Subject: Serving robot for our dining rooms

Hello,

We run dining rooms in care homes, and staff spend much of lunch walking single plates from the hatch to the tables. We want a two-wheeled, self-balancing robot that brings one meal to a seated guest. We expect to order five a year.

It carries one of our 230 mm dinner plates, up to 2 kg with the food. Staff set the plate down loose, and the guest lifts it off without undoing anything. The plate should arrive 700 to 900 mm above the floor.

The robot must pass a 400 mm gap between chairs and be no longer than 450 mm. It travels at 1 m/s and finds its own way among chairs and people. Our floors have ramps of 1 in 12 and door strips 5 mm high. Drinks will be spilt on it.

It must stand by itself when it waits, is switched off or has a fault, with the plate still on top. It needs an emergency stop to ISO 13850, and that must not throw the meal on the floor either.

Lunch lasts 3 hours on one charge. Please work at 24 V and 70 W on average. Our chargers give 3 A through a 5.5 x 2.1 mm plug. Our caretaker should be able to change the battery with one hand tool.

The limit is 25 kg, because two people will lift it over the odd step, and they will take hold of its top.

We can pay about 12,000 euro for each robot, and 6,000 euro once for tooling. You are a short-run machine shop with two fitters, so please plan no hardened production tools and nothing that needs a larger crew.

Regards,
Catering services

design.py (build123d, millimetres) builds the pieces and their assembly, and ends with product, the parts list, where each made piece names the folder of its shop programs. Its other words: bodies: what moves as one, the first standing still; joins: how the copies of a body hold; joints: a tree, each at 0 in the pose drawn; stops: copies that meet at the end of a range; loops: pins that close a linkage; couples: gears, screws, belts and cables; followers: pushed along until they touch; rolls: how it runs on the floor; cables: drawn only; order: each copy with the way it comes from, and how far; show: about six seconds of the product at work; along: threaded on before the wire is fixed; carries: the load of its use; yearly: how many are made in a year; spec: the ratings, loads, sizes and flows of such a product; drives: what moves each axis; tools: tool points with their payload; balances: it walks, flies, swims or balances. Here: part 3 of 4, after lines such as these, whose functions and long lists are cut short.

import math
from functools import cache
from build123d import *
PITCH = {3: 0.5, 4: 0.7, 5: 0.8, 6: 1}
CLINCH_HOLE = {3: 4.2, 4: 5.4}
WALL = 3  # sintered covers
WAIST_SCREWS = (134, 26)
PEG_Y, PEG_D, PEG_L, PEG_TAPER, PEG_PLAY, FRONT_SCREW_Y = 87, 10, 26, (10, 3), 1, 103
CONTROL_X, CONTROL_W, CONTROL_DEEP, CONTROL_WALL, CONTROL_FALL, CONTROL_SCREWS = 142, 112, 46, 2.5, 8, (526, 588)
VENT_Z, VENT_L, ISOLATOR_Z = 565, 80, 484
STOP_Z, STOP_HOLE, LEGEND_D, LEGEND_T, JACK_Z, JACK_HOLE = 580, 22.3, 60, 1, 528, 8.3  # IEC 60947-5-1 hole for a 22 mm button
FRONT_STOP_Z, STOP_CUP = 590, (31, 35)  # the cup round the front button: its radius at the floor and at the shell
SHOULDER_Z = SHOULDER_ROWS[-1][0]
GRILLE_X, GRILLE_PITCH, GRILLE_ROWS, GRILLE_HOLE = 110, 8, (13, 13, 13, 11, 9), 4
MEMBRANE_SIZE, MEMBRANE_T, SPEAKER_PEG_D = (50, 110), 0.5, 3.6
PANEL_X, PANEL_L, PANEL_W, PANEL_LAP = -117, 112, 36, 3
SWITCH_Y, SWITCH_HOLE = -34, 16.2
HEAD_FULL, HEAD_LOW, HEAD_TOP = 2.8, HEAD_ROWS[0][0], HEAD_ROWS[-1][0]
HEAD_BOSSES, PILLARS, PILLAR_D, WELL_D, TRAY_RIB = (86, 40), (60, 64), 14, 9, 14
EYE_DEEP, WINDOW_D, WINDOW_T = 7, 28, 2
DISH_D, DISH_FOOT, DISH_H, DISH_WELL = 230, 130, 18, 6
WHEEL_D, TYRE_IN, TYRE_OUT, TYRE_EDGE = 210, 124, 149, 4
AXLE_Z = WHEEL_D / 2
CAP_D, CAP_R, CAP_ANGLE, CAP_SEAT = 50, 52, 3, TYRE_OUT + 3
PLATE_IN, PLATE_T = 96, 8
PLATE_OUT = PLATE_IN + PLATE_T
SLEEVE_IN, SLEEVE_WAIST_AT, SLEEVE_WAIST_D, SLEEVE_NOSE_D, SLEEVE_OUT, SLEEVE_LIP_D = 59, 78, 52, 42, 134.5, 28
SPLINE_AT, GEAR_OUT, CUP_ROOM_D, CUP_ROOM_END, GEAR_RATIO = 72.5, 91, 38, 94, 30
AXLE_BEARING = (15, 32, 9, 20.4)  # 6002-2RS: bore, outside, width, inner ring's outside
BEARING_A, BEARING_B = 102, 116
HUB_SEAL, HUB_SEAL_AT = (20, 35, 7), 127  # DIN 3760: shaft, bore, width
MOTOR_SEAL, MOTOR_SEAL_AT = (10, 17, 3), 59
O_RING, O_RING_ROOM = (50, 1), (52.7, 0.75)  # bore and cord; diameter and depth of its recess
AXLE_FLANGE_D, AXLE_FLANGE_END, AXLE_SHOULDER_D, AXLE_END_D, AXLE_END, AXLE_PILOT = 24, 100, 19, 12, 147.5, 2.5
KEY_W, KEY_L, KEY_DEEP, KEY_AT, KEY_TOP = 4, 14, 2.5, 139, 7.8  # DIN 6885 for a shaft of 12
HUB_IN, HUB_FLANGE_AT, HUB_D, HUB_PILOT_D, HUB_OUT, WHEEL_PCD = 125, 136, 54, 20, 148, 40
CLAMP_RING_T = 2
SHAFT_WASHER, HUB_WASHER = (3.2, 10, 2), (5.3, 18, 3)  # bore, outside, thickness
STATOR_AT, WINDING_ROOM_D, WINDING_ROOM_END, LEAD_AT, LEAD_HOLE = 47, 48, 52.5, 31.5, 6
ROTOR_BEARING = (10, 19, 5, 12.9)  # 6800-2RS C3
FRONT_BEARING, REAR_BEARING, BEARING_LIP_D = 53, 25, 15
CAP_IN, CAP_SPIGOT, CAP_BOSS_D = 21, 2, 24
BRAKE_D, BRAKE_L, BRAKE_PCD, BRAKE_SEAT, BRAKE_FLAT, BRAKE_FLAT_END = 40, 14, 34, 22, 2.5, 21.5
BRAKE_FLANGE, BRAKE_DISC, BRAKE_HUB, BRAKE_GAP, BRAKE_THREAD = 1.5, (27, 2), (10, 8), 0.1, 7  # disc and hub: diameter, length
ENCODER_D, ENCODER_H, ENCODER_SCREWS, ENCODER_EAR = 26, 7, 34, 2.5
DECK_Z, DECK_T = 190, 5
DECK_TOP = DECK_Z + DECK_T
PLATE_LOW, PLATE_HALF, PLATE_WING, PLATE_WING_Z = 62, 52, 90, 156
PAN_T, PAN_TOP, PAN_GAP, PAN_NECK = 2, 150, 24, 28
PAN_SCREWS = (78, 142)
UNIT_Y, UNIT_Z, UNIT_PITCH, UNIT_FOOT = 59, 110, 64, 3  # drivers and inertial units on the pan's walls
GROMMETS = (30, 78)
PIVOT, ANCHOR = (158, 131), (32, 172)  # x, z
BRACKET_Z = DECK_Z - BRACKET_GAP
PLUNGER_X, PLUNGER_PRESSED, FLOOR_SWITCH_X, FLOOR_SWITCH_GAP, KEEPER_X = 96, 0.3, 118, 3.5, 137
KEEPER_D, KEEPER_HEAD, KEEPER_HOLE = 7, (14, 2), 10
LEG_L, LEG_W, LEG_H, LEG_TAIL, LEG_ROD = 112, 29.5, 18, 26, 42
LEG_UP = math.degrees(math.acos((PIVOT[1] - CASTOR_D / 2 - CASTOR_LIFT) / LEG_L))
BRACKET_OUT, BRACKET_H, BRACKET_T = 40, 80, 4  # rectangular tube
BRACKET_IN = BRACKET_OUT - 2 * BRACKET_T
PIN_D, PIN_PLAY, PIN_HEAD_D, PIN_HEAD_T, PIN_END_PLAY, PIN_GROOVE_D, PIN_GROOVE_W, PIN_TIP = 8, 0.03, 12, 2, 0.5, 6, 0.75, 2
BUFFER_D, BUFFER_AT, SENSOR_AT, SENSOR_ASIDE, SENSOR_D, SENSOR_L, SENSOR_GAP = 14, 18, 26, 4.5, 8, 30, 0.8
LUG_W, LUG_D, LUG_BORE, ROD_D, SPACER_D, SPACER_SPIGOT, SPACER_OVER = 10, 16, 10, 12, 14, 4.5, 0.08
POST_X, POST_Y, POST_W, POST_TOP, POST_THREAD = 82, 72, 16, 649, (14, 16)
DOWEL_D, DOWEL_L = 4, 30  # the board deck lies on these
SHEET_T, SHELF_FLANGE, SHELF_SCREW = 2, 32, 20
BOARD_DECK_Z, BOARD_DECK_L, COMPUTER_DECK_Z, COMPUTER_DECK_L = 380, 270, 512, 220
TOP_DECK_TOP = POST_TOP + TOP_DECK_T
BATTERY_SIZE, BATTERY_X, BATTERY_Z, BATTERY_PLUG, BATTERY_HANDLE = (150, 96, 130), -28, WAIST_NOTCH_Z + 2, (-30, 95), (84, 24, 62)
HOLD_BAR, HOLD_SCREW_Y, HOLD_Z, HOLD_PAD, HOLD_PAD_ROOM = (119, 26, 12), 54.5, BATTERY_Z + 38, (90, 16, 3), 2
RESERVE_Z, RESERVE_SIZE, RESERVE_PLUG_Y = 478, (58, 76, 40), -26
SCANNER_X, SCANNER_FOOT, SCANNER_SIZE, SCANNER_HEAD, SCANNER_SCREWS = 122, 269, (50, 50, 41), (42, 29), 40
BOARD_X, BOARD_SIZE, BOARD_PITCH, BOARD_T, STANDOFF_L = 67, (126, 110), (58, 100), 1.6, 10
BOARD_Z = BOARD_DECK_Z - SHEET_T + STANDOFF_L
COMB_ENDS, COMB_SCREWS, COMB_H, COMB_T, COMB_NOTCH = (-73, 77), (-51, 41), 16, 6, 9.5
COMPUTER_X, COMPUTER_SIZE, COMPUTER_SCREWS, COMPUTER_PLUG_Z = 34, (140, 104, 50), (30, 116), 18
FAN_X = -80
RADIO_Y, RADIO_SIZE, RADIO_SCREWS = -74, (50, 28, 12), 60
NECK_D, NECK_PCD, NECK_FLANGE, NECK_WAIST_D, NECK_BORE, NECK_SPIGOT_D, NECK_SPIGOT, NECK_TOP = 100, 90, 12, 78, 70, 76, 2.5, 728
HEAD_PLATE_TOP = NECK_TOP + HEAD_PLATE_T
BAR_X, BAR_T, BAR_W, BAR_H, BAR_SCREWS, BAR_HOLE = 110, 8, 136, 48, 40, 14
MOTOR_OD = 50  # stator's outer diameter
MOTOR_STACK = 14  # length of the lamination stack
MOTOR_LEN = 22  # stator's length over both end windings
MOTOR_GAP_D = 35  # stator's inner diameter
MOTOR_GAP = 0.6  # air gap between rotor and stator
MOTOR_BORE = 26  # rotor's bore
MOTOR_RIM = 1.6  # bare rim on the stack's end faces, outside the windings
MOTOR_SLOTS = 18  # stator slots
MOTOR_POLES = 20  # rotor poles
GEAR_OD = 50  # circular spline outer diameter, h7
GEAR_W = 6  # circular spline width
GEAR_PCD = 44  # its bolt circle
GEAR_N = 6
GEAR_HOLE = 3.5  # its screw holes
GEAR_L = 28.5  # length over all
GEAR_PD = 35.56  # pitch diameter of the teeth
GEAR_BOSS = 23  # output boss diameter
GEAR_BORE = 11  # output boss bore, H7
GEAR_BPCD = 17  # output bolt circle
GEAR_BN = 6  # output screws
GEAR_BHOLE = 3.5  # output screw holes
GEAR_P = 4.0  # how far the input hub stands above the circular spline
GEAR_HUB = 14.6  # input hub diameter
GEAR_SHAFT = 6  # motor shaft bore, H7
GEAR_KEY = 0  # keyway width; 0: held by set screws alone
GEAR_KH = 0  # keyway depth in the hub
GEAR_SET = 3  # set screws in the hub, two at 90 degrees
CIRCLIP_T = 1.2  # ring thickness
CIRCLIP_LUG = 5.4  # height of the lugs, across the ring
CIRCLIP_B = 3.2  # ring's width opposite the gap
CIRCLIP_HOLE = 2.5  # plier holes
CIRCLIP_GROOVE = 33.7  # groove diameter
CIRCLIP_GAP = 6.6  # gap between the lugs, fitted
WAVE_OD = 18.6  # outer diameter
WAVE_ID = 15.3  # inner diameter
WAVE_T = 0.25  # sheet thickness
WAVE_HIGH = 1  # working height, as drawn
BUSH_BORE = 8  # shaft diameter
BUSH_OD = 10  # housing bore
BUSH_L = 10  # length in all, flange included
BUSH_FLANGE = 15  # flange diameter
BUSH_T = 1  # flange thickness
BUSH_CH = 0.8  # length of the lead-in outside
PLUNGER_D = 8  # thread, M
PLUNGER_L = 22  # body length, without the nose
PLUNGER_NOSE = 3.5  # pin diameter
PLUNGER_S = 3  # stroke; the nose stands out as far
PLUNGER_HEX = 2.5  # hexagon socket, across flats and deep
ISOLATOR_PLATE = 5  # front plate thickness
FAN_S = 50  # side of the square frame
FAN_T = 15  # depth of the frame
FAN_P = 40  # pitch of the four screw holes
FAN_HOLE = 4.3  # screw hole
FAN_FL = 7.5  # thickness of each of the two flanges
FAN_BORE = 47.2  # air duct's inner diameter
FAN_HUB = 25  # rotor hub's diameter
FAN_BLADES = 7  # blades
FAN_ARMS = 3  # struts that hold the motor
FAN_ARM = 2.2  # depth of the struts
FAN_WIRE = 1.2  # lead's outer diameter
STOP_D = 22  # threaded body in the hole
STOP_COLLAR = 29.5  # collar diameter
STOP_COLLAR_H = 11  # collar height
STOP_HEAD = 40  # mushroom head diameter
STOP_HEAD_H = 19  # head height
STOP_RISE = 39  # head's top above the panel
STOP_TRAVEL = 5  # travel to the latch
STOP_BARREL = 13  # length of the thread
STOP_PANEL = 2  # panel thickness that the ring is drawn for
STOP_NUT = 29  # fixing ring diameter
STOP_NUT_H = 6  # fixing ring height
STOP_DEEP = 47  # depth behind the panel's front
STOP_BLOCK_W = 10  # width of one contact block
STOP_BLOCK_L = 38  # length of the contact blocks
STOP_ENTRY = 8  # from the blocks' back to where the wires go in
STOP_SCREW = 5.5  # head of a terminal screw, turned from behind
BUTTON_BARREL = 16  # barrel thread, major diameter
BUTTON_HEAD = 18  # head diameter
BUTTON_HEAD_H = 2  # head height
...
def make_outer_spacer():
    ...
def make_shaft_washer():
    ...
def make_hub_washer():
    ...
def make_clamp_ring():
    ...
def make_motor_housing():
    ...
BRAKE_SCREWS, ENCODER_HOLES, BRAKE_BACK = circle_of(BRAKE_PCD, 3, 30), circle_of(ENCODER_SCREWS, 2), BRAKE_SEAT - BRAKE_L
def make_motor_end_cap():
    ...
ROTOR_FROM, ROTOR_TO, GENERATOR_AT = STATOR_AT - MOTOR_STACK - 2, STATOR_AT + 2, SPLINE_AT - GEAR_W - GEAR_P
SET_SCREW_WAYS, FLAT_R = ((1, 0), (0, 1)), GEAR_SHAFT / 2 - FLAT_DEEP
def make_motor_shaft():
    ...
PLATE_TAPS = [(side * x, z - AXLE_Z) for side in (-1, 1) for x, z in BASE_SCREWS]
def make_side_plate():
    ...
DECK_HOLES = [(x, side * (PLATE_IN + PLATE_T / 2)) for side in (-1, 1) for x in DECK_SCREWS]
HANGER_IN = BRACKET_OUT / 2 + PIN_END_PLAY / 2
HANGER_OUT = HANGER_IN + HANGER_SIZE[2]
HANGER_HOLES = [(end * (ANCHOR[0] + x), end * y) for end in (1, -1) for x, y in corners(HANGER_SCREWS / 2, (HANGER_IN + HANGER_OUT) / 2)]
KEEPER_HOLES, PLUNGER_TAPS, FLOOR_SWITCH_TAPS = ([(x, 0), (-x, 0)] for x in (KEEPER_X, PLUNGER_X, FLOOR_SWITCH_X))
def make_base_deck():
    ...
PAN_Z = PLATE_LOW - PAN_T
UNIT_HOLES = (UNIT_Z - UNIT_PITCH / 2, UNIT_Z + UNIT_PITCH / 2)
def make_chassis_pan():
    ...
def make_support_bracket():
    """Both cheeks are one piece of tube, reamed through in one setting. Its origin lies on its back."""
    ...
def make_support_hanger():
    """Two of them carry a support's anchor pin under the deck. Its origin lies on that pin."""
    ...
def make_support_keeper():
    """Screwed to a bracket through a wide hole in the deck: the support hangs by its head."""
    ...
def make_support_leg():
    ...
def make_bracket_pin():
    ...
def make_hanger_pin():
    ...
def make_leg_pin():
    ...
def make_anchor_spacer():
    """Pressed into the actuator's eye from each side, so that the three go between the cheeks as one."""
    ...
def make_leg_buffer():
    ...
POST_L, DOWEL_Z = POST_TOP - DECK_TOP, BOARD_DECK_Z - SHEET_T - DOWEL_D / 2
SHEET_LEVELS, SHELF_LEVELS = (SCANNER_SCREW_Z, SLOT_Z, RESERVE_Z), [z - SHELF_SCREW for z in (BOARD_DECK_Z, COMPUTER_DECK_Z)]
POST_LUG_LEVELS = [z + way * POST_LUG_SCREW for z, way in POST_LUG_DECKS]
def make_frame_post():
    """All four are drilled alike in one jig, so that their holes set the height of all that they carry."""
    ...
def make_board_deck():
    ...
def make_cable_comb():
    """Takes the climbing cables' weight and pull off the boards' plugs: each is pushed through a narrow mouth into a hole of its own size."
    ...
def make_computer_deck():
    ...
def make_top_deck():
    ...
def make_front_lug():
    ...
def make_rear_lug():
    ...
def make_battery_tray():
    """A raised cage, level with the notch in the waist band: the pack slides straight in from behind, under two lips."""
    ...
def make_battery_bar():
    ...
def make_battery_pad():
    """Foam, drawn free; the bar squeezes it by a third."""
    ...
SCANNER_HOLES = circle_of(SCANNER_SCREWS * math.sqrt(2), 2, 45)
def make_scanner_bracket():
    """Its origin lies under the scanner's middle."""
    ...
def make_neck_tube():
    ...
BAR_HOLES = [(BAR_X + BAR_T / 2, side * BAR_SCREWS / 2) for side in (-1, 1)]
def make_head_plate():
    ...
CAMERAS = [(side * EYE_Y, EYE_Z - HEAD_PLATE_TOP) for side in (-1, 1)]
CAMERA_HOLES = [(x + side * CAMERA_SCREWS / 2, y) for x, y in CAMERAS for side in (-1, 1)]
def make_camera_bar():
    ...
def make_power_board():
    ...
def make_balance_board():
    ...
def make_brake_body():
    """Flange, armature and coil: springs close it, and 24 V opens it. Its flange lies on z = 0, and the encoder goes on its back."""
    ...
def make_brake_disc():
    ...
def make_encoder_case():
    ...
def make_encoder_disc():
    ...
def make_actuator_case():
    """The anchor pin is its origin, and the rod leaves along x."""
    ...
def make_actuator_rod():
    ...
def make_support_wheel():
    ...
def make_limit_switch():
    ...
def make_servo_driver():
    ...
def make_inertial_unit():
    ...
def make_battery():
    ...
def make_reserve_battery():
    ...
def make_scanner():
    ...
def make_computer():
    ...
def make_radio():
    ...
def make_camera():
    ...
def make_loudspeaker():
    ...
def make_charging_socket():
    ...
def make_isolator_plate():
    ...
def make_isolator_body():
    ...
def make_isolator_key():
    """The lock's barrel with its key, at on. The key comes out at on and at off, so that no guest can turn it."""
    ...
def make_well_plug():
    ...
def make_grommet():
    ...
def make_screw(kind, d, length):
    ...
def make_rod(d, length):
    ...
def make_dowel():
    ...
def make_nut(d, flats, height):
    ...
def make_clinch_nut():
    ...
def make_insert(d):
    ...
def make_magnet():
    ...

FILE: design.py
def make_o_ring():
    with BuildPart() as ring:
        Torus(sum(O_RING) / 2, O_RING[1] / 2)
    return ring.part


def make_clip():
    with BuildPart() as clip:
        Cylinder(6, 0.7, align=UP)
        Hole(PIN_GROOVE_D / 2)
        Box(7, 5.3, 0.7, align=AHEAD, mode=Mode.SUBTRACT)
    return clip.part


def make_key():
    with BuildPart() as key:
        with BuildSketch():
            SlotOverall(KEY_L, KEY_W)
        extrude(amount=KEY_W)
    return key.part


def make_rings(bore, outside, width, shoulder):
    return make_tube(bore, shoulder, width), make_tube(shoulder + 0.5, outside, width)


# ======== What it carries

def make_dinner_plate():
    with BuildPart() as dish:
        with BuildSketch(Plane.XZ):
            with BuildLine():
                foot, rim = DISH_FOOT / 2, DISH_D / 2
                Polyline((foot + 8, DISH_WELL), (0, DISH_WELL), (0, 2), (foot - 5, 2), (foot - 4, 0), (foot, 0), (foot + 8, 2))
                RadiusArc((foot + 8, 2), (rim, DISH_H - 3), -140)
                Line((rim, DISH_H - 3), (rim - 1, DISH_H))
                RadiusArc((rim - 1, DISH_H), (foot + 8, DISH_WELL), 140)
            make_face()
        revolve(axis=Axis.Z)
    return dish.part


def make_steak():
    with BuildPart() as steak:
        with BuildSketch():
            SlotOverall(140, 72, rotation=90)
        extrude(amount=28)
        fillet(steak.edges().group_by(Axis.Z)[-1], 11)
        chamfer(steak.edges().group_by(Axis.Z)[0], 11)
    return steak.part


def make_broccoli():
    with BuildPart() as floret:
        Cone(11, 9, 10, align=UP)
        with Locations((0, 0, 19)):
            Sphere(13)
            with PolarLocations(9, 5):
                Sphere(10, rotation=(0, 20, 30))
    return floret.part


def make_carrot():
    with BuildPart() as carrot:
        Cylinder(11, 20, align=UP)
        fillet(carrot.edges().sort_by(Axis.Z)[-1], 7)
    return carrot.part


# ======== Catalogue units

def make_motor_stack():
    with BuildPart() as stack:
        with Locations((0, 0, MOTOR_STACK / 2)):
            Cylinder(MOTOR_OD / 2, MOTOR_STACK)
            Cylinder(MOTOR_GAP_D / 2, MOTOR_STACK, mode=Mode.SUBTRACT)
        with Locations((0, 0, MOTOR_STACK / 2)):
            with PolarLocations(MOTOR_GAP_D / 2, MOTOR_SLOTS):
                Box(2.4, 1.2, MOTOR_STACK, mode=Mode.SUBTRACT)  # slot mouths between the teeth
    return stack.part


def make_motor_windings():
    tall = (MOTOR_LEN - MOTOR_STACK) / 2
    outer, inner = MOTOR_OD / 2 - MOTOR_RIM, MOTOR_GAP_D / 2 + 1.3
    with BuildPart() as windings:
        for z in (-tall / 2, MOTOR_STACK + tall / 2):
            with Locations((0, 0, z)):
                Cylinder(outer, tall)
                Cylinder(inner, tall, mode=Mode.SUBTRACT)
        ends = windings.edges().filter_by(GeomType.CIRCLE).group_by(Axis.Z)
        chamfer(ends[0] + ends[-1], tall * 0.3)
        for z in (-tall, MOTOR_STACK + tall):
            with Locations((0, 0, z)):
                with PolarLocations((outer + inner) / 2, MOTOR_SLOTS):
                    Box(outer - inner + 2, 0.5 + MOTOR_OD / 150, tall * 1.5, mode=Mode.SUBTRACT)  # between the coils
    return windings.part


def make_motor_rotor():
    outer = MOTOR_GAP_D / 2 - MOTOR_GAP
    with BuildPart() as rotor:
        with Locations((0, 0, MOTOR_STACK / 2)):
            Cylinder(outer, MOTOR_STACK + 4)  # the magnets stand 2 mm out at each end
            Cylinder(MOTOR_BORE / 2, MOTOR_STACK + 4, mode=Mode.SUBTRACT)
            with PolarLocations(outer, MOTOR_POLES):
                Box((outer - MOTOR_BORE / 2) * 1.1, 0.5, MOTOR_STACK + 4, mode=Mode.SUBTRACT)  # between the magnets
    return rotor.part


def make_gear_circular_spline():
    with BuildPart() as ring:
        Cylinder(GEAR_OD / 2, GEAR_W, align=(Align.CENTER, Align.CENTER, Align.MIN))
        chamfer(ring.edges().filter_by(GeomType.CIRCLE), 0.01 * GEAR_OD)
        Hole(0.501 * GEAR_PD)  # the fine teeth (0.2 to 1 mm high) are drawn as smooth faces
        with PolarLocations(GEAR_PCD / 2, GEAR_N):
            Hole(GEAR_HOLE / 2)
    return ring.part


def make_gear_flexspline():
    r, t = 0.4965 * GEAR_PD, 0.012 * GEAR_PD  # outside radius and wall of the cup
    low, b = GEAR_P + GEAR_W - GEAR_L, GEAR_BOSS / 2
    with BuildPart() as cup:
        with BuildSketch(Plane.XZ):
            with BuildLine():
                Polyline((0, low), (b, low), (b, low + t / 2), (r - 4 * t, low + t / 2), (r - t / 2, low + 4 * t), (r - t / 2, -t), (r, 0), (r, GEAR_W),
                         (r - 1.5 * t, GEAR_W), (r - 1.5 * t, -t), (r - 1.5 * t, low + 4.5 * t), (r - 4.5 * t, low + 1.5 * t), (b, low + 1.5 * t), (b, low + 7 * t), (0, low + 7 * t), close=True)
            make_face()
        revolve(axis=Axis.Z)
        Hole(GEAR_BORE / 2)
        with PolarLocations(GEAR_BPCD / 2, GEAR_BN):
            Hole(GEAR_BHOLE / 2)
    return cup.part


def make_gear_wave_generator():
    ball, mid = 0.07 * GEAR_PD, 0.41 * GEAR_PD  # balls of the thin bearing and their circle; its ellipse (a few tenths) isn't drawn
    up = (Align.CENTER, Align.CENTER, Align.MAX)
    with BuildPart() as plug:
        with Locations((0, 0, GEAR_W - 0.3)):
            Cylinder(0.475 * GEAR_PD, GEAR_W - 0.3, align=up)
        with BuildSketch(Plane.XY.offset(GEAR_W)):  # gap between the races, where the balls show
            Circle(mid + 0.4 * ball)
            Circle(mid - 0.4 * ball, mode=Mode.SUBTRACT)
        extrude(amount=-GEAR_W / 2, mode=Mode.SUBTRACT)
        with Locations((0, 0, GEAR_W / 2)):
            with PolarLocations(mid, 23):
                Sphere(ball / 2)
        with Locations((0, 0, GEAR_W + GEAR_P)):
            Cylinder(GEAR_HUB / 2, GEAR_W + GEAR_P, align=up)
            Hole(GEAR_SHAFT / 2)
            if GEAR_KEY:
                with Locations((0, GEAR_SHAFT / 4 + GEAR_KH / 2, 0)):
                    Box(GEAR_KEY, GEAR_SHAFT / 2 + GEAR_KH, 3 * (GEAR_W + GEAR_P), mode=Mode.SUBTRACT)
        with Locations(Location((0, -GEAR_HUB / 4, GEAR_W + GEAR_P / 2), (90, 0, 0)), Location((GEAR_HUB / 4, 0, GEAR_W + GEAR_P / 2), (0, 90, 0))):
            Cylinder(GEAR_SET / 2, GEAR_HUB / 2, mode=Mode.SUBTRACT)
    return plug.part


def make_circlip_ring():
    outer = CIRCLIP_GROOVE / 2  # it presses on the groove's floor
    reach, across = outer - CIRCLIP_LUG + CIRCLIP_HOLE, CIRCLIP_GAP / 2 + CIRCLIP_HOLE  # a plier hole from the middle of the ring, and of the gap
    turn = math.asin(across / reach)
    with BuildPart() as ring:
        with BuildSketch() as flat:
            Circle(outer + CIRCLIP_B)
            with Locations((0, -0.2 * CIRCLIP_B)):
                Circle(outer - 0.8 * CIRCLIP_B, mode=Mode.SUBTRACT)  # off centre: the ring thins towards its lugs
            with Locations(Location((0, 0, 0), (0, 0, math.degrees(turn)))):
                with Locations((-CIRCLIP_GAP / 4, -outer)):
                    Rectangle(2 * CIRCLIP_HOLE + CIRCLIP_GAP / 2, 2 * CIRCLIP_LUG)
            mirror(about=Plane.YZ)
            Circle(outer, mode=Mode.INTERSECT)
            Rectangle(CIRCLIP_GAP, 2 * outer, align=(Align.CENTER, Align.MAX), mode=Mode.SUBTRACT)
            fillet(flat.vertices(), 0.2 * CIRCLIP_B)
            with Locations(*[(side * across, -reach * math.cos(turn)) for side in (-1, 1)]):
                Circle(CIRCLIP_HOLE / 2, mode=Mode.SUBTRACT)  # for the pliers
        extrude(amount=CIRCLIP_T)
    return ring.part


def wave_helper(radius):
    turns = [math.radians(10 * i) for i in range(36)]
    wave = (WAVE_HIGH - WAVE_T) / 2
    return Edge.make_spline([(radius * math.cos(a), radius * math.sin(a), wave + wave * math.cos(3 * a)) for a in turns], periodic=True)


def make_wave_washer():
    with BuildPart() as washer:
        sheet = Face.make_surface_from_curves(wave_helper(WAVE_ID / 2), wave_helper(WAVE_OD / 2))  # the waved underside
        extrude(sheet, amount=WAVE_T, dir=(0, 0, 1))
    return washer.part


def make_bush_bush():
    with BuildPart() as bush:
        with Locations((0, 0, BUSH_T - BUSH_L)):
            Cylinder(BUSH_OD / 2, BUSH_L, align=(Align.CENTER, Align.CENTER, Align.MIN))
        chamfer(bush.edges().filter_by(GeomType.CIRCLE).sort_by(Axis.Z)[0], BUSH_CH, BUSH_CH * math.tan(math.radians(30)), reference=bush.faces().filter_by(GeomType.CYLINDER)[0])
        Cylinder(BUSH_FLANGE / 2, BUSH_T, align=(Align.CENTER, Align.CENTER, Align.MIN))
        Cylinder(BUSH_BORE / 2, 3 * BUSH_L, mode=Mode.SUBTRACT)
        rims = bush.edges().filter_by(GeomType.CIRCLE)
        chamfer(rims.group_by(Axis.Z)[-1].sort_by(SortBy.RADIUS)[0], 0.3 * BUSH_T)
        fillet(rims.group_by(Axis.Z)[-1].sort_by(SortBy.RADIUS)[-1], 0.2 * BUSH_T)
    return bush.part


def make_plunger_body():
    lip = 0.15 * PLUNGER_D
    with BuildPart() as body:
        Cylinder(PLUNGER_D / 2, PLUNGER_L, align=DOWN)
        chamfer(body.edges().filter_by(GeomType.CIRCLE), 0.1 * PLUNGER_D)
        Cylinder(PLUNGER_NOSE / 2 + 0.05, lip, align=DOWN, mode=Mode.SUBTRACT)
        with Locations((0, 0, -lip)):
            Cylinder(PLUNGER_NOSE / 2 + 0.08 * PLUNGER_D, 0.7 * PLUNGER_L, align=DOWN, mode=Mode.SUBTRACT)  # room for the spring
        with BuildSketch(Plane.XY.offset(-PLUNGER_L)):
            RegularPolygon(PLUNGER_HEX / 2, 6, major_radius=False)
        extrude(amount=PLUNGER_HEX, mode=Mode.SUBTRACT)
    return body.part


def make_plunger_pin():
    lip = 0.15 * PLUNGER_D
    with BuildPart() as pin:
        with Locations((0, 0, -lip)):
            Cylinder(PLUNGER_NOSE / 2, PLUNGER_S + lip, align=UP)
            fillet(pin.edges().filter_by(GeomType.CIRCLE).sort_by(Axis.Z)[-1], 0.42 * PLUNGER_NOSE)
            Cylinder(PLUNGER_NOSE / 2 + 0.07 * PLUNGER_D, 0.2 * PLUNGER_D, align=DOWN)  # the collar, which stops under the lip
    return pin.part


def make_shaft_seal(d, outside, w, dust=False):
    """Its air side lies on z = 0, and its open side with the spring faces the grease."""
    r, h = d / 2, (outside - d) / 2
    ring = [(0.93, 0), (1, 0.1), (1, 0.9), (0.93, 1), (0.76, 1), (0.72, 0.95), (0.72, 0.28)]
    lip = [(0.3, 0.28), (0.25, 0.42), (0.3, 0.56), (0.3, 0.76), (0.36, 0.8), (0.36, 0.88), (0.3, 0.95), (0.23, 0.95), (0, 0.72), (0.205, 0.28), (0.22, 0)]
    with BuildPart() as seal:
        with BuildSketch(Plane.XZ):
            with BuildLine():
                Polyline(*[(r + a * h, b * w) for a, b in ring], *[(r + a * w, b * w) for a, b in lip], close=True)
            make_face()
            with Locations((r + 0.34 * w, 0.66 * w)):
                Circle(0.07 * w)  # the garter spring
            if dust:
                with BuildLine():
                    Polyline(*[(r + a * w, b * w) for a, b in [(0.25, 0.02), (0.25, 0.2), (0, 0.1), (0, 0.04)]], close=True)
                make_face()
        revolve(axis=Axis.Z)
    return seal.part


def make_stop_body():
    with BuildPart() as body:
        Cylinder(STOP_COLLAR / 2, STOP_COLLAR_H, align=UP)
        fillet(body.edges().group_by(Axis.Z)[-1], 1.2)
        Cylinder(STOP_D / 2, STOP_BARREL, align=DOWN)
        with Locations((0, 0, STOP_COLLAR_H)):
            Cylinder(0.41 * STOP_D + 0.15, 2 * STOP_TRAVEL + 2, mode=Mode.SUBTRACT)  # the head's stem slides here
    return body.part


def make_stop_head():
    with BuildPart() as head:
        with Locations((0, 0, STOP_RISE)):
            Cylinder(STOP_HEAD / 2, STOP_HEAD_H, align=DOWN)
        fillet(head.edges().group_by(Axis.Z)[-1], 0.5 * STOP_HEAD_H)
        fillet(head.edges().group_by(Axis.Z)[0], 1.5)
        with Locations((0, 0, STOP_COLLAR_H - 0.8)):
            Cylinder(0.41 * STOP_D, STOP_RISE - STOP_COLLAR_H - 2, align=UP)
    return head.part


def make_stop_nut():
    with BuildPart() as nut:
        with BuildSketch(Plane.XY.offset(-STOP_PANEL)):
            Circle(STOP_NUT / 2)
            with PolarLocations(STOP_NUT / 2, 12):
                Circle(0.05 * STOP_NUT, mode=Mode.SUBTRACT)
            Circle(STOP_D / 2, mode=Mode.SUBTRACT)
        extrude(amount=-STOP_NUT_H)
    return nut.part


def make_stop_contacts():
    with BuildPart() as contacts:
        with Locations((0, 0, -STOP_BARREL)):
            Box(STOP_COLLAR, STOP_COLLAR, 6, align=DOWN)  # coupling on the body's end
        fillet(contacts.edges().filter_by(Axis.Z), 2)
        with Locations((0, 0, -STOP_DEEP)):
            with GridLocations(STOP_BLOCK_W, 0, 2, 1):
                Box(STOP_BLOCK_W - 0.3, STOP_BLOCK_L, STOP_DEEP - STOP_BARREL - 6, align=UP)
        with Locations((0, 0, STOP_ENTRY - STOP_DEEP)):
            with GridLocations(STOP_BLOCK_W, STOP_BLOCK_L, 2, 2):
                Box(4.5, 12, 4.5, mode=Mode.SUBTRACT)  # the wire goes in at the block's end
        with Locations((0, 0, -STOP_DEEP)):
            with GridLocations(STOP_BLOCK_W, STOP_BLOCK_L - 10, 2, 2):
                Cylinder(STOP_SCREW / 2 + 0.5, 2, mode=Mode.SUBTRACT)  # terminal screws, sunk
    return contacts.part


def make_button_body():
    with BuildPart() as body:
        Cylinder(BUTTON_HEAD / 2, BUTTON_HEAD_H, align=UP)
        chamfer(body.edges().sort_by(Axis.Z)[-1], 0.8)
        Cylinder(BUTTON_BARREL / 2, BUTTON_THREAD_L, align=DOWN)
        Cylinder(BUTTON_BARREL / 2 - 1, BUTTON_DEPTH, align=DOWN)  # plastic switch block
        with Locations((0, 0, -BUTTON_DEPTH)):
            with GridLocations(BUTTON_TAB_PITCH, 0, 3, 1):
                Box(0.5, 2.8, BUTTON_TAB_L, align=DOWN)
        with Locations((0, 0, BUTTON_HEAD_H - 2.6 - BUTTON_TRAVEL)):
            Cylinder(BUTTON_BUTTON / 2 + 0.1, 9, align=UP, mode=Mode.SUBTRACT)
    return body.part


def make_button_button():
    with BuildPart() as button:
        with Locations((0, 0, BUTTON_HEAD_H - 2.5)):
            Cylinder(BUTTON_BUTTON / 2, 2.5 + BUTTON_RAISE, align=UP)
        fillet(button.edges().sort_by(Axis.Z)[-1], 0.25)
    return button.part


def make_button_nut():
    with BuildPart() as nut:
        with BuildSketch(Plane.XY.offset(-BUTTON_PANEL)):
            RegularPolygon(BUTTON_NUT / 2, 6, major_radius=False)
            Circle(BUTTON_BARREL / 2 + 0.04, mode=Mode.SUBTRACT)
        extrude(amount=-BUTTON_NUT_H)
    return nut.part

def make_fan_frame():
    with BuildPart() as frame:
        with BuildSketch(Plane.XY, Plane.XY.offset(FAN_T - FAN_FL)):
            RectangleRounded(FAN_S, FAN_S, (FAN_S - FAN_P) * 0.42)
        extrude(amount=FAN_FL)
        with Locations((0, 0, FAN_T / 2)):
            Cylinder(FAN_S / 2 - 0.2, FAN_T)
            Cylinder(FAN_BORE / 2, FAN_T, mode=Mode.SUBTRACT)
        with Locations((0, 0, FAN_ARM / 2)):
            Cylinder(FAN_HUB / 2, FAN_ARM)  # motor's base, with the circuit board inside
        reach = (FAN_BORE + 1 - FAN_HUB) / 2 + 1
        for k in range(FAN_ARMS):
            with Locations(Location((0, 0, 0), (0, 0, 360 / FAN_ARMS * k - 90)) * Location((FAN_HUB / 2 - 1 + reach / 2, 0, FAN_ARM / 2))):
                Box(reach, 2 * FAN_WIRE + 1.4, FAN_ARM)
        with Locations(*[(x, y, FAN_T / 2) for x in (-FAN_P / 2, FAN_P / 2) for y in (-FAN_P / 2, FAN_P / 2)]):
            Cylinder(FAN_HOLE / 2, FAN_T, mode=Mode.SUBTRACT)
        with Locations((0, -FAN_HUB / 2 + 1 - FAN_S / 2, FAN_WIRE / 2)):
            Box(2 * FAN_WIRE + 0.1, FAN_S, FAN_WIRE + 0.1, mode=Mode.SUBTRACT)  # the leads' channel, out through the flange
    return frame.part


def make_fan_rotor():
    low, high = FAN_ARM + 0.4, FAN_T - 0.5
    tall, tip = high - low - 0.8, FAN_BORE / 2 - 0.012 * FAN_S - 0.1
    with BuildPart() as blade:
        for r, lean in ((FAN_HUB / 2 - 0.6, 48), (tip + 2, 28)):
            c, s = math.cos(math.radians(lean)), math.sin(math.radians(lean))
            half = tall / s / 2 * 0.94
            with BuildSketch(Plane((r, 0, (low + high) / 2), (0, c, s), (1, 0, 0))):
                with BuildLine():
                    ThreePointArc((-half, 0), (0, half * 0.14 + 0.5 + FAN_S / 150), (half, 0))
                    ThreePointArc((half, 0), (0, half * 0.14), (-half, 0))
                make_face()
        loft()
        with Locations((0, 0, (low + high) / 2)):
            Cylinder(tip, high - low, mode=Mode.INTERSECT)
    with BuildPart() as rotor:
        with Locations((0, 0, (low + high) / 2)):
            Cylinder(FAN_HUB / 2, high - low)
        fillet(rotor.edges().group_by(Axis.Z)[-1], FAN_HUB * 0.04)
        for k in range(FAN_BLADES):
            add(blade.part.rotate(Axis.Z, 360 / FAN_BLADES * k))
    return rotor.part


# ======== Places

SIDES = [Location(), Rot(0, 0, 180)]  # right then left for the drives, front then rear for supports and shells
DRIVES = [side * Pos(0, 0, AXLE_Z) * Rot(90, 0, 0) for side in SIDES]
WHEELS = [drive * Rot(0, 0, CAP_ANGLE) for drive in DRIVES]
FLIP = Rot(180, 0, 0)
GEAR_PLACE, STATOR_PLACE = Pos(0, 0, SPLINE_AT) * FLIP, Pos(0, 0, STATOR_AT) * FLIP
BRAKE_PLACE, ENCODER_PLACE = (Pos(0, 0, z) * Rot(0, 180, 0) for z in (BRAKE_SEAT, BRAKE_BACK))
CLAMP_RING_AT = GEAR_OUT - 7 * 0.012 * GEAR_PD - CLAMP_RING_T
UNIT_PLACES = [side * Location(Plane((PLATE_HALF + PAN_T, y, UNIT_Z), (0, 1, 0), (1, 0, 0))) for y in (-UNIT_Y, UNIT_Y) for side in SIDES]
ACT_PLACE = Pos(ANCHOR[0], 0, ANCHOR[1]) * Rot(0, ACT_SLOPE, 0)
PLUNGER_PLACE = Pos(PLUNGER_X, 0, BRACKET_Z + PLUNGER_S - PLUNGER_PRESSED) * FLIP
HOLD_PLACE = Location(Plane((BATTERY_X + TRAY_MOUTH, 0, HOLD_Z), (0, 0, 1), (-1, 0, 0)))
RESERVE_PLACE = Location(Plane((POST_FACE_X, 0, RESERVE_Z), (0, 0, -1), (1, 0, 0)))
STOP_PLACE, JACK_PLACE = (Location(Plane((-x, 0, z), (0, 0, 1), (-1, 0, 0))) for x, z in ((CONTROL_X + LEGEND_T, STOP_Z), (CONTROL_X, JACK_Z)))
FRONT_STOP_PLACE = Location(Plane((CONTROL_X + LEGEND_T, 0, FRONT_STOP_Z), (0, 0, 1), (1, 0, 0)))
STOP_PLACES = [STOP_PLACE, FRONT_STOP_PLACE]
ISOLATOR_PLACE = Location(Plane((-CONTROL_X, 0, ISOLATOR_Z), (0, -1, 0), (-1, 0, 0)))
SWITCH_PLACE = Pos(PANEL_X, SWITCH_Y, SHOULDER_Z)
SPEAKER_Z = SHOULDER_Z - WALL - MEMBRANE_T
BAR_PLACE = Location(Plane((BAR_X, 0, HEAD_PLATE_TOP), (0, 1, 0), (1, 0, 0)))
DISH_Z = HEAD_TOP + DISH_WELL


def each(frames, *places):
    return [frame * place for frame in frames for place in places]


def above(points, z):
    return [Pos(x, y, z) for x, y in points]


def below(points, z):
    return [Pos(x, y, z) * FLIP for x, y in points]


def across(points, y, way=1):
    """Places at x, z on the plane y, with their z along y."""
    return [Location(Plane((x, y, z), (1, 0, 0), (0, way, 0))) for x, z in points]


def ahead(x, y, levels):
    """Places to the right and left on the plane x, at these heights, with their z along x."""
    return [Location(Plane((x, side * y, z), (0, 0, -1), (1, 0, 0))) for z in levels for side in (-1, 1)]


def copies(piece, places):
    return [place * piece for place in places]


COMB_PLACES = [Pos(0, 0, BOARD_DECK_Z - SHELF_SCREW) * turn for turn in (Location(), FLIP)]
SHELF_SEATS = [Location(Plane((x, y, z), (0, 0, -1), (0, y, 0))) for z in SHELF_LEVELS for x, y in corners(POST_X, POST_FACE_Y)]
SHEET_SEATS = SHELF_SEATS + ahead(POST_FACE_X, POST_Y, SHEET_LEVELS)
CONTROL_SEATS = each(SIDES[::-1], *ahead(POST_FACE_X, POST_Y, CONTROL_SCREWS))  # control panel, then stop panel
OWN_PINS = [PIVOT, *BUFFERS]  # the pins that only a bracket carries
POST_LUG_PLACES = [Location(Plane((POST_FACE_X if way == side else PAD_X, side * POST_Y, z), (0, side, 0), (way * side, 0, 0))) for z, way in POST_LUG_DECKS for side in (-1, 1)]


if __name__ == "__main__":
    m3x8, m3x12 = (make_screw("ISO4762", 3, length) for length in (8, 12))
    m4x16_button = make_screw("ISO7380", 4, 16)
    m4x8, m4x10, m4x12, m5x16 = make_screw("ISO7380", 4, 8), make_screw("ISO7380", 4, 10), make_screw("ISO4762", 4, 12), make_screw("ISO4762", 5, 16)
    axle_inner, axle_outer = make_rings(*AXLE_BEARING)
    rotor_inner, rotor_outer = make_rings(*ROTOR_BEARING)
    axle_bearings = each(DRIVES, Pos(0, 0, BEARING_B), Pos(0, 0, BEARING_A))
    rotor_bearings = each(DRIVES, Pos(0, 0, FRONT_BEARING), Pos(0, 0, REAR_BEARING))
    cap_turns = [Rot(0, 0, 120 * k) for k in range(3)]
    fine_nut, clinch_nut = make_nut(8, 13, 4), make_clinch_nut()
    assembly = Compound(children=[
        Pos(0, 0, DECK_Z) * make_base_deck(),  # Base deck-1
        *copies(make_side_plate(), each(DRIVES, Pos(0, 0, PLATE_IN))),  # Side plate
        *copies(m4x12, above(DECK_HOLES, DECK_TOP)),  # Deck screw
        Pos(0, 0, PAN_Z) * make_chassis_pan(),  # Chassis pan-1
        *copies(m4x8, each(SIDES, *[facing((PLATE_HALF + PAN_T, side * (PLATE_IN + PLATE_T / 2), z), (1, 0, 0)) for side in (-1, 1) for z in PAN_SCREWS])),  # Pan screw
        *copies(clinch_nut, each(UNIT_PLACES, *below([(0, z - UNIT_Z) for z in UNIT_HOLES], -PAN_T))),  # Pan nut
        *copies(make_servo_driver(), UNIT_PLACES[:2]),  # Servo driver
        *copies(make_inertial_unit(), UNIT_PLACES[2:]),  # Inertial unit
        *copies(m4x8, each(UNIT_PLACES, *above([(0, z - UNIT_Z) for z in UNIT_HOLES], UNIT_FOOT))),  # Unit screw
        *copies(make_grommet(), above(corners(*GROMMETS), DECK_TOP)),  # Grommet
        *copies(make_drive_sleeve(), DRIVES),  # Drive sleeve
        *copies(make_screw("ISO4762", 4, 16), each(DRIVES, *above(SLEEVE_SCREWS, PLATE_OUT))),  # Sleeve screw
        *copies(axle_outer, axle_bearings),  # Axle bearing outer ring
        *copies(axle_inner, axle_bearings),  # Axle bearing inner ring
        *copies(make_outer_spacer(), each(DRIVES, Pos(0, 0, BEARING_A + AXLE_BEARING_W))),  # Outer spacer
        *copies(make_inner_spacer(), each(DRIVES, Pos(0, 0, BEARING_A + AXLE_BEARING_W))),  # Inner spacer
        *copies(make_circlip_ring(), each(DRIVES, Pos(0, 0, BEARING_A - CIRCLIP_T))),  # Bore circlip
        *copies(make_axle(), WHEELS),  # Axle
        *copies(make_gear_flexspline(), each(WHEELS, GEAR_PLACE)),  # Flexspline
        *copies(make_clamp_ring(), each(WHEELS, Pos(0, 0, CLAMP_RING_AT))),  # Clamp ring
        *copies(make_screw("ISO4762", 3, 10), each(WHEELS, *below(OUTPUT_SCREWS, CLAMP_RING_AT))),  # Flexspline screw
        *copies(make_gear_circular_spline(), each(DRIVES, GEAR_PLACE)),  # Circular spline
        *copies(m3x12, each(DRIVES, *below(SPLINE_SCREWS, SPLINE_AT - GEAR_W))),  # Spline screw
        *copies(make_gear_wave_generator(), each(DRIVES, GEAR_PLACE)),  # Wave generator
        *copies(make_rod(3, 4), each(DRIVES, *[facing((x * (FLAT_R + 4), y * (FLAT_R + 4), GENERATOR_AT + GEAR_P / 2), (x, y, 0)) for x, y in SET_SCREW_WAYS])),  # Set screw
        *copies(make_shaft_washer(), each(DRIVES, Pos(0, 0, SPLINE_AT))),  # Shaft washer
        *copies(m3x8, each(DRIVES, Pos(0, 0, SPLINE_AT + SHAFT_WASHER[2]))),  # Shaft screw
        *copies(make_shaft_seal(*MOTOR_SEAL), each(DRIVES, Pos(0, 0, MOTOR_SEAL_AT))),  # Motor seal
        *copies(make_o_ring(), each(DRIVES, Pos(0, 0, SLEEVE_IN + O_RING_ROOM[1] / 2))),  # Sleeve O-ring
        *copies(make_shaft_seal(*HUB_SEAL, dust=True), each(DRIVES, Pos(0, 0, HUB_SEAL_AT + HUB_SEAL[2]) * FLIP)),  # Hub seal
        *copies(make_motor_housing(), DRIVES),  # Motor housing
        *copies(make_motor_stack(), each(DRIVES, STATOR_PLACE)),  # Motor stator
        *copies(make_motor_windings(), each(DRIVES, STATOR_PLACE)),  # Motor windings
        *copies(make_motor_rotor(), each(DRIVES, STATOR_PLACE)),  # Motor rotor
        *copies(make_motor_shaft(), DRIVES),  # Motor shaft
        *copies(rotor_outer, rotor_bearings),  # Motor bearing outer ring
        *copies(rotor_inner, rotor_bearings),  # Motor bearing inner ring
        *copies(make_wave_washer(), each(DRIVES, Pos(0, 0, REAR_BEARING - WAVE_HIGH))),  # Wave washer
        *copies(make_motor_end_cap(), DRIVES),  # Motor end cap
        *copies(make_screw("ISO4762", 4, 45), each(DRIVES, *below(TIES, CAP_IN))),  # Motor screw
        *copies(make_brake_body(), each(DRIVES, BRAKE_PLACE)),  # Brake
        *copies(make_brake_disc(), each(DRIVES, BRAKE_PLACE)),  # Brake disc
        *copies(make_screw("ISO4762", 3, 20), each(DRIVES, *below(BRAKE_SCREWS, BRAKE_BACK))),  # Brake screw
        *copies(make_encoder_case(), each(DRIVES, ENCODER_PLACE)),  # Encoder
        *copies(make_encoder_disc(), each(DRIVES, ENCODER_PLACE)),  # Encoder disc
        *copies(m3x8, each(DRIVES, *below(ENCODER_HOLES, BRAKE_BACK - ENCODER_EAR))),  # Encoder screw
        *copies(make_key(), each(WHEELS, Pos(AXLE_END_D / 2 - KEY_DEEP, 0, KEY_AT) * Rot(0, 90, 0))),  # Key
        *copies(make_wheel_hub(), WHEELS),  # Wheel hub
        *copies(make_hub_washer(), each(WHEELS, Pos(0, 0, HUB_OUT))),  # Hub washer
        *copies(make_screw("ISO4762", 5, 12), each(WHEELS, Pos(0, 0, HUB_OUT + HUB_WASHER[2]))),  # Hub screw with thread lock
        *copies(make_rim(), WHEELS),  # Rim
        *copies(make_tyre(), WHEELS),  # Tyre
        *copies(make_screw("ISO4762", 6, 12), each(WHEELS, *above(WHEEL_BOLTS, TYRE_OUT))),  # Wheel screw
        *copies(make_wheel_disc(), WHEELS),  # Wheel disc
        *copies(make_screw("ISO10642", 4, 8), each(WHEELS, *above(CAPS, CAP_SEAT))),  # Disc screw
        *copies(make_disc_cap(), each(WHEELS, *cap_turns)),  # Disc cap
        *copies(make_magnet(), each(WHEELS, *above(CAPS, CAP_SEAT))),  # Cap magnet
        *copies(make_support_bracket(), each(SIDES, Pos(0, 0, BRACKET_Z))),  # Support bracket
        *copies(make_support_hanger(), each(SIDES, *[Pos(ANCHOR[0], y, ANCHOR[1]) * Rot(90, 0, 0) for y in (HANGER_OUT, -HANGER_IN)])),  # Support hanger
        *copies(make_hanger_pin(), each(SIDES, *across([ANCHOR], HANGER_OUT))),  # Hanger pin
        *copies(make_clip(), each(SIDES, *across([ANCHOR], -HANGER_OUT - PIN_END_PLAY, -1))),  # Hanger clip
        *copies(m4x12, above(HANGER_HOLES, DECK_TOP)),  # Hanger screw
        *copies(make_support_keeper(), above(KEEPER_HOLES, BRACKET_Z)),  # Support keeper
        *copies(m4x16_button, above(KEEPER_HOLES, DECK_TOP + KEEPER_HEAD[1])),  # Keeper screw
        *copies(make_plunger_body(), each(SIDES, PLUNGER_PLACE)),  # Spring plunger
        *copies(make_plunger_pin(), each(SIDES, PLUNGER_PLACE * Pos(0, 0, -PLUNGER_PRESSED))),  # Plunger pin
        *copies(make_nut(PLUNGER_D, 13, 4), above(PLUNGER_TAPS, DECK_TOP)),  # Plunger nut
        *copies(make_limit_switch(), above(FLOOR_SWITCH_TAPS, BRACKET_Z + FLOOR_SWITCH_GAP)),  # Floor switch
        *copies(fine_nut, above(FLOOR_SWITCH_TAPS, DECK_TOP)),  # Floor switch nut
        *copies(make_support_leg(), each(SIDES, Pos(PIVOT[0], 0, PIVOT[1]) * Rot(0, 90 + LEG_UP, 0))),  # Support leg
        *copies(make_bush_bush(), each(SIDES, *across([PIVOT], LEG_W / 2), *across([PIVOT], -LEG_W / 2, -1))),  # Leg bush
        *copies(make_bracket_pin(), each(SIDES, *across(OWN_PINS, BRACKET_OUT / 2))),  # Bracket pin
        *copies(make_clip(), each(SIDES, *across(OWN_PINS, -BRACKET_OUT / 2 - PIN_END_PLAY, -1))),  # Bracket clip
        *copies(make_leg_pin(), each(SIDES, *across([ROD_PIN, CASTOR], LEG_W / 2))),  # Leg pin
        *copies(make_clip(), each(SIDES, *across([ROD_PIN, CASTOR], -LEG_W / 2 - PIN_END_PLAY, -1))),  # Leg clip
        *copies(make_support_wheel(), each(SIDES, *across([CASTOR], 0))),  # Support wheel
        *copies(make_actuator_case(), each(SIDES, ACT_PLACE)),  # Actuator
        *copies(make_actuator_rod(), each(SIDES, ACT_PLACE * Pos(ACT_CLOSED, 0, 0))),  # Actuator rod
        *copies(make_anchor_spacer(), each(SIDES, *across([ANCHOR], LUG_W / 2), *across([ANCHOR], -LUG_W / 2, -1))),  # Anchor spacer
        *copies(make_leg_buffer(), each(SIDES, *across(BUFFERS, -(BRACKET_IN - PIN_END_PLAY) / 2))),  # Leg buffer
        *copies(make_limit_switch(), each(SIDES, *across(SENSORS, -LEG_W / 2 - SENSOR_GAP, -1))),  # Limit switch
        *copies(fine_nut, each(SIDES, *across(SENSORS, -BRACKET_OUT / 2, -1))),  # Switch nut
        *copies(make_frame_post(), above(corners(POST_X, POST_Y), DECK_TOP)),  # Frame post
        *copies(m5x16, below(corners(POST_X, POST_Y), DECK_Z) + above(corners(POST_X, POST_Y), TOP_DECK_TOP)),  # Post screw
        *copies(make_dowel(), [facing((x - DOWEL_L / 2, y, DOWEL_Z), (1, 0, 0)) for x, y in corners(POST_X, POST_Y)]),  # Post dowel
        *copies(m4x10, each(SHEET_SEATS, Pos(0, 0, SHEET_T)) + each(CONTROL_SEATS, Pos(0, 0, WALL))),  # Frame screw
        Pos(BATTERY_X, 0, DECK_TOP) * make_battery_tray(),  # Battery tray-1
        *copies(make_insert(4), each([HOLD_PLACE], *above([(0, -HOLD_SCREW_Y), (0, HOLD_SCREW_Y)], 0))),  # Tray insert
        *copies(m4x8, above(TRAY_SCREWS, DECK_TOP + WALL)),  # Tray screw
        Pos(BATTERY_X, 0, BATTERY_Z) * make_battery(),  # Battery-1
        HOLD_PLACE * make_battery_bar(),  # Battery bar-1
        HOLD_PLACE * FLIP * make_battery_pad(),  # Battery pad-1
        *copies(m4x8, each([HOLD_PLACE], *above([(0, -HOLD_SCREW_Y), (0, HOLD_SCREW_Y)], SHEET_T))),  # Battery screw
        RESERVE_PLACE * make_reserve_battery(),  # Reserve battery-1
        Pos(SCANNER_X, 0, SCANNER_FOOT - SHEET_T) * make_scanner_bracket(),  # Scanner bracket-1
        Pos(SCANNER_X, 0, SCANNER_FOOT) * make_scanner(),  # Laser scanner-1
        *copies(m3x8, below([(SCANNER_X + x, y) for x, y in SCANNER_HOLES], SCANNER_FOOT - SHEET_T)),  # Scanner screw
        Pos() * make_slot_surround(),  # Slot surround-1
        Pos(0, 0, BOARD_DECK_Z) * FLIP * make_board_deck(),  # Board deck-1
        *copies(make_tube(3, CLINCH_HOLE[3], STANDOFF_L), above(BOARD_SCREWS, BOARD_DECK_Z - SHEET_T)),  # Standoff
        *copies(clinch_nut, each(COMB_PLACES, *across([(x, 0) for x in COMB_SCREWS], POST_FACE_Y, -1))),  # Comb nut
        *copies(make_cable_comb(), COMB_PLACES),  # Cable comb
        *copies(m4x8, each(COMB_PLACES, *across([(x, 0) for x in COMB_SCREWS], POST_FACE_Y + SHEET_T + WALL))),  # Comb screw
        Pos(-BOARD_X, 0, BOARD_Z) * make_power_board(),  # Power board-1
        Pos(BOARD_X, 0, BOARD_Z) * make_balance_board(),  # Balance board-1
        *copies(m3x8, above(BOARD_SCREWS, BOARD_Z + BOARD_T)),  # Board screw
        Pos(0, 0, COMPUTER_DECK_Z) * FLIP * make_computer_deck(),  # Computer deck-1
        *copies(clinch_nut, below(COMPUTER_HOLES + FAN_HOLES, COMPUTER_DECK_Z - SHEET_T)),  # Deck nut
        Pos(COMPUTER_X, 0, COMPUTER_DECK_Z) * make_computer(),  # Computer-1
        *copies(m4x8, above(COMPUTER_HOLES, COMPUTER_DECK_Z + SHEET_T)),  # Computer screw
        Pos(FAN_X, 0, COMPUTER_DECK_Z + FAN_T) * FLIP * make_fan_frame(),  # Fan-1
        Pos(FAN_X, 0, COMPUTER_DECK_Z + FAN_T) * FLIP * make_fan_rotor(),  # Fan impeller-1
        *copies(make_screw("ISO4762", 4, 20), above(FAN_HOLES, COMPUTER_DECK_Z + FAN_T)),  # Fan screw
        Pos(0, 0, POST_TOP) * make_top_deck(),  # Top deck-1
        Pos(0, RADIO_Y, POST_TOP) * FLIP * make_radio(),  # Radio-1
        *copies(m4x8, below(RADIO_HOLES, POST_TOP - UNIT_FOOT)),  # Radio screw
        Pos(0, 0, TOP_DECK_TOP) * make_neck_tube(),  # Neck tube-1
        *copies(m4x12, below(NECK_SCREWS, POST_TOP) + above(NECK_SCREWS, HEAD_PLATE_TOP)),  # Neck screw
        *copies(make_base_shell(), SIDES),  # Base shell
        *copies(m4x8, each(DRIVES, *above(PLATE_TAPS, PLATE_OUT + WALL))),  # Base screw
        Pos() * make_waist_band(),  # Waist band-1
        *copies(m4x8, above(corners(*WAIST_SCREWS), DECK_TOP + WALL)),  # Waist screw
        SIDES[0] * make_front_shell(),  # Front shell-1
        Pos() * make_scanner_window(),  # Scanner window-1
        SIDES[1] * make_rear_shell(),  # Rear shell-1
        *copies(make_side_strip(), SIDES),  # Side strip
        *copies(make_shell_frame(), SIDES),  # Shell frame
        *copies(make_front_lug(), POST_LUG_PLACES),  # Front lug
        *copies(make_rear_lug(), each(SIDES[1:], *POST_LUG_PLACES)),  # Rear lug
        *copies(make_screw("ISO7380", 4, 12), each(SIDES, *ahead(PAD_X, POST_Y, POST_LUG_LEVELS))),  # Lug screw
        *copies(make_insert(4), each(ahead(PAD_X, FRONT_SCREW_Y, ARM_LEVELS), FLIP)),  # Shell insert
        *copies(m4x10, each(ahead(POST_FACE_X, FRONT_SCREW_Y, ARM_LEVELS), FLIP)),  # Front shell screw
        *copies(m4x16_button, each(SIDES[1:], *ahead(PAD_X + WALL, POST_Y, ARM_LEVELS))),  # Rear shell screw
        SIDES[1] * make_control_panel(),  # Control panel-1
        Pos() * make_stop_panel(),  # Stop panel-1
        *copies(make_tube(STOP_HOLE, LEGEND_D, LEGEND_T), each(STOP_PLACES, FLIP)),  # Stop legend
        *copies(make_stop_body(), STOP_PLACES),  # Stop button
        *copies(make_stop_head(), STOP_PLACES),  # Stop head
        *copies(make_stop_nut(), each(STOP_PLACES, Pos(0, 0, STOP_PANEL - LEGEND_T - WALL))),  # Button nut
        *copies(make_stop_contacts(), STOP_PLACES),  # Stop contacts
        JACK_PLACE * make_charging_socket(),  # Charging socket-1
        JACK_PLACE * Pos(0, 0, -WALL) * FLIP * fine_nut,  # Socket nut-1
        ISOLATOR_PLACE * make_isolator_plate(),  # Isolator plate-1
        ISOLATOR_PLACE * make_isolator_body(),  # Isolator switch-1
        ISOLATOR_PLACE * make_isolator_key(),  # Isolator key-1
        *copies(m4x16_button, each([ISOLATOR_PLACE], *above(ISOLATOR_SCREWS, ISOLATOR_PLATE))),  # Isolator screw
        Pos() * make_shoulder_cap(),  # Shoulder cap-1
        *copies(m4x8, above(SHOULDER_SCREWS, TOP_DECK_TOP + WALL)),  # Shoulder screw
        Pos(GRILLE_X, 0, SPEAKER_Z) * make_grille_membrane(),  # Grille membrane-1
        Pos(GRILLE_X, 0, SPEAKER_Z) * make_loudspeaker(),  # Loudspeaker-1
        Pos(PANEL_X, 0, SHOULDER_Z) * make_switch_panel(),  # Switch panel-1
        SWITCH_PLACE * make_button_body(),  # Main switch-1
        SWITCH_PLACE * make_button_button(),  # Main button-1
        SWITCH_PLACE * Pos(0, 0, BUTTON_PANEL - WALL) * make_button_nut(),  # Main switch nut-1
        Pos(0, 0, SHOULDER_Z) * make_neck_collar(),  # Neck collar-1
        Pos() * make_head_shell(),  # Head shell-1
        *copies(make_insert(3), above(corners(*HEAD_BOSSES), NECK_TOP)),  # Head insert
        *copies(make_eye_ring(), EYES),  # Eye ring
        *copies(make_eye_window(), each(EYES, Pos(0, 0, -WINDOW_T))),  # Eye window
        Pos(0, 0, NECK_TOP) * make_head_plate(),  # Head plate-1
        *copies(m3x8, above(corners(*HEAD_BOSSES), HEAD_PLATE_TOP)),  # Head screw
        BAR_PLACE * make_camera_bar(),  # Camera bar-1
        *copies(m4x12, below(BAR_HOLES, NECK_TOP)),  # Bar screw
        *copies(make_camera(), each([BAR_PLACE], *above(CAMERAS, BAR_T))),  # Camera
        *copies(m3x12, each([BAR_PLACE], *below(CAMERA_HOLES, 0))),  # Camera screw
        Pos(0, 0, GASKET_Z) * make_top_gasket(),  # Top gasket-1
        Pos(0, 0, TRAY_TOP) * make_head_top(),  # Head top-1
        *copies(m4x8, above(corners(*PILLARS), HEAD_PLATE_TOP + WALL)),  # Top screw
        *copies(make_well_plug(), above(corners(*PILLARS), TRAY_TOP)),  # Well plug
        Pos(0, 0, TRAY_TOP) * make_plate_mat(),  # Plate mat-1
        Pos(0, 0, HEAD_TOP) * make_dinner_plate(),  # Dinner plate-1
        Pos(34, 0, DISH_Z) * make_steak(),  # Steak-1
        *copies(make_broccoli(), above([(-26, 52), (-42, 14)], DISH_Z)),  # Broccoli
        *copies(make_carrot(), above([(-48, -22), (-20, -28), (-38, -47), (-13, -58)], DISH_Z)),  # Carrot
    ])


# ======== The product

def made(name, material, finish, **more):
    return {name: {"folder": name.lower().replace(" ", "_"), "material": material, "finish": finish, **more}}


def unit(name, bought, material, finish, grams, **more):
    return {name: {"bought": bought, "material": material, "finish": finish, "grams": grams, **more}}


def standard(bought, *names):
    return {name: {"bought": bought} for name in names}


def thread(d, start, end, pitch=None, male=False):
    return {"male": male, "d": d, "pitch": pitch or PITCH[d], "from": list(start), "to": list(end)}


def lot(name, count, k=0):
    """The k-th lot of so many copies."""
    return [f"{name}-{k * count + i + 1}" for i in range(count)]


def put(names, way=None, travel=None, **more):
    step = {"put": [names] if isinstance(names, str) else names, **more}
    return step | {"from": list(way), "travel": travel} if way else step


def group(name, *steps):
    return {"group": name, "steps": list(steps)}


def turned(k, x, y, z):
    """A point or direction of the right or front side, for side k."""
    return [x, y, z] if k == 0 else [-x, -y, z]


WHITE, GREY, BLACK, SILVER = "#f1f2ee paint", "#75776f paint", "#141414 paint", "anodised aluminium"
BAR, SHEET, STEEL = "aluminium 6061-T6", "aluminium 5052-H32", "steel C45"
REDUCER = "strain wave reducer, cup component set 14, 30 to 1, 4 N m"
MOTOR = "frameless torque motor 50 x 14, bore 26, 0.42 N m, 24 V winding, 8.8 A, 3800 rpm at that torque, 167 W"
ENCODER = "modular optical encoder 26 mm, bore 6, 2000 counts with commutation tracks, 5 V"
ACTUATOR = "electric linear actuator 24 V 20 W, 300 N, 40 mm/s unloaded, stroke 40, self-locking Tr8 screw, with potentiometer"
BRAKE = "spring-applied brake 0.15 N m, 24 V 4 W, bore 6 with flat, 40 x 14, flange"
PLUNGER = "spring plunger M8 x 22, pin, socket, steel, 10 to 38 N"
PROXIMITY = "inductive limit switch M8 x 1, all metals, flush, 2 mm, NPN, 24 V"
ISOLATOR = "key-operated rotary cam switch 25 A, 24 V DC, 2 positions 0-1, 2-pole, plate 48 x 48"
FAN = "axial fan 50 x 50 x 15, 12 V 1.5 W, 21 m3/h"
STOP = "emergency stop button 22 mm, 40 mm head, twist release, 2 NC"
BUTTON = "panel push button 16 mm, momentary, flush, 3 A"
ABOVE, BELOW = (0, 0, 1), (0, 0, -1)

pieces = {
    **made("Base shell", "PA12", WHITE), **made("Waist band", "PA12", "#262825 paint"), **made("Front shell", "ABS", WHITE), **made("Rear shell", "ABS", WHITE),
    **made("Side strip", "PA12", GREY), **made("Shell frame", "PA12", "black plastic"), **made("Control panel", "PA12", BLACK), **made("Stop panel", "PA12", BLACK), **made("Slot surround", "PA12", BLACK),

    **made("Scanner window", "acrylic", "#0c0c0e plastic"), **made("Shoulder cap", "PA12", WHITE), **made("Switch panel", "PA12", BLACK), **made("Neck collar", "PA12", "#c4c6c2 paint"), **made("Head shell", "PA12", WHITE),
    **made("Grille membrane", "fabric", "black fabric"), **made("Top gasket", "foam", "black foam"), **made("Battery pad", "foam", "black foam"),
    **made("Head top", "PA12", BLACK), **made("Plate mat", "silicone", "#34373a rubber"), **made("Eye ring", "PA12", BLACK), **made("Eye window", "acrylic", "#111316 plastic"),
    **made("Tyre", "rubber NR", "black rubber"), **made("Rim", BAR, SILVER), **made("Wheel disc", "PA12", WHITE), **made("Disc cap", "PA12", "#454845 paint"),
    **made("Drive sleeve", BAR, SILVER), **made("Axle", STEEL, "blackened steel"), **made("Wheel hub", STEEL, "blackened steel"),
    **made("Inner spacer", STEEL, "blackened steel"), **made("Outer spacer", STEEL, "blackened steel"), **made("Clamp ring", "stainless steel 304", "stainless steel"),
    **made("Motor housing", BAR, "black anodised aluminium"), **made("Motor end cap", BAR, "black anodised aluminium"), **made("Motor shaft", STEEL, "blackened steel"),
    **made("Side plate", BAR, SILVER), **made("Base deck", BAR, SILVER), **made("Chassis pan", SHEET, SILVER), **made("Support bracket", "aluminium 6063-T6", SILVER),
    **made("Support leg", BAR, SILVER), **made("Shaft washer", STEEL, "blackened steel"), **made("Hub washer", STEEL, "blackened steel"),
    **made("Front lug", SHEET, SILVER), **made("Rear lug", SHEET, SILVER), **made("Support hanger", BAR, SILVER),
    **made("Hanger pin", "stainless steel 303", "stainless steel"), **made("Support keeper", "stainless steel 303", "stainless steel"),
    **made("Bracket pin", "stainless steel 303", "stainless steel"), **made("Leg pin", "stainless steel 303", "stainless steel"),
    **made("Anchor spacer", "acetal (POM)", "white plastic"), **made("Leg buffer", "rubber NR", "black rubber"),
    **made("Frame post", BAR, SILVER), **made("Board deck", SHEET, SILVER), **made("Computer deck", SHEET, SILVER), **made("Top deck", SHEET, SILVER),
    **made("Battery tray", "PA12", "white plastic"), **made("Battery bar", "steel DC01", "zinc steel"), **made("Scanner bracket", SHEET, SILVER), **made("Cable comb", "PA12", "white plastic"),
    **made("Neck tube", BAR, SILVER), **made("Head plate", SHEET, SILVER), **made("Camera bar", BAR, "black anodised aluminium"),
    **made("Power board", "FR4", "green"), **made("Balance board", "FR4", "green"),
    **unit("Circular spline", REDUCER, "cast iron", "grey steel", 45), **unit("Flexspline", REDUCER, "alloy steel", "bright steel", 18),
    **unit("Wave generator", REDUCER, "bearing steel", "bright steel", 27, threads=[thread(3, (0, -3, 8), (0, -7.3, 8)), thread(3, (3, 0, 8), (7.3, 0, 8))]),
    **unit("Motor stator", MOTOR, "laminated silicon steel", "steel", 69), **unit("Motor windings", MOTOR, "copper, potted", "copper", 43),
    **unit("Motor rotor", MOTOR, "steel ring with neodymium magnets", "nickel", 49),
    **unit("Encoder", ENCODER, "PBT-GF30", "black plastic", 9), **unit("Encoder disc", ENCODER, "aluminium", "aluminium", 2),
    **unit("Brake", BRAKE, "mild steel S235", "zinc steel", 100, threads=[thread(3, (x, y, BRAKE_L), (x, y, BRAKE_L - BRAKE_THREAD)) for x, y in ENCODER_HOLES]),
    **unit("Brake disc", BRAKE, "steel hub, disc with linings", "black linings", 6),
    **unit("Actuator", ACTUATOR, "aluminium", "dark grey paint", 260), **unit("Actuator rod", ACTUATOR, "stainless steel", "stainless steel", 45),
    **unit("Support wheel", "castor wheel 50 x 18, bore 8, polyurethane tread on nylon, 40 kg", "polyurethane", "dark grey plastic", 32),
    **unit("Limit switch", PROXIMITY, "stainless steel", "stainless steel", 12, threads=[thread(SENSOR_D, (0, 0, 0), (0, 0, SENSOR_L), 1, True)]),
    **unit("Floor switch", PROXIMITY, "stainless steel", "stainless steel", 12, threads=[thread(SENSOR_D, (0, 0, 0), (0, 0, SENSOR_L), 1, True)]),
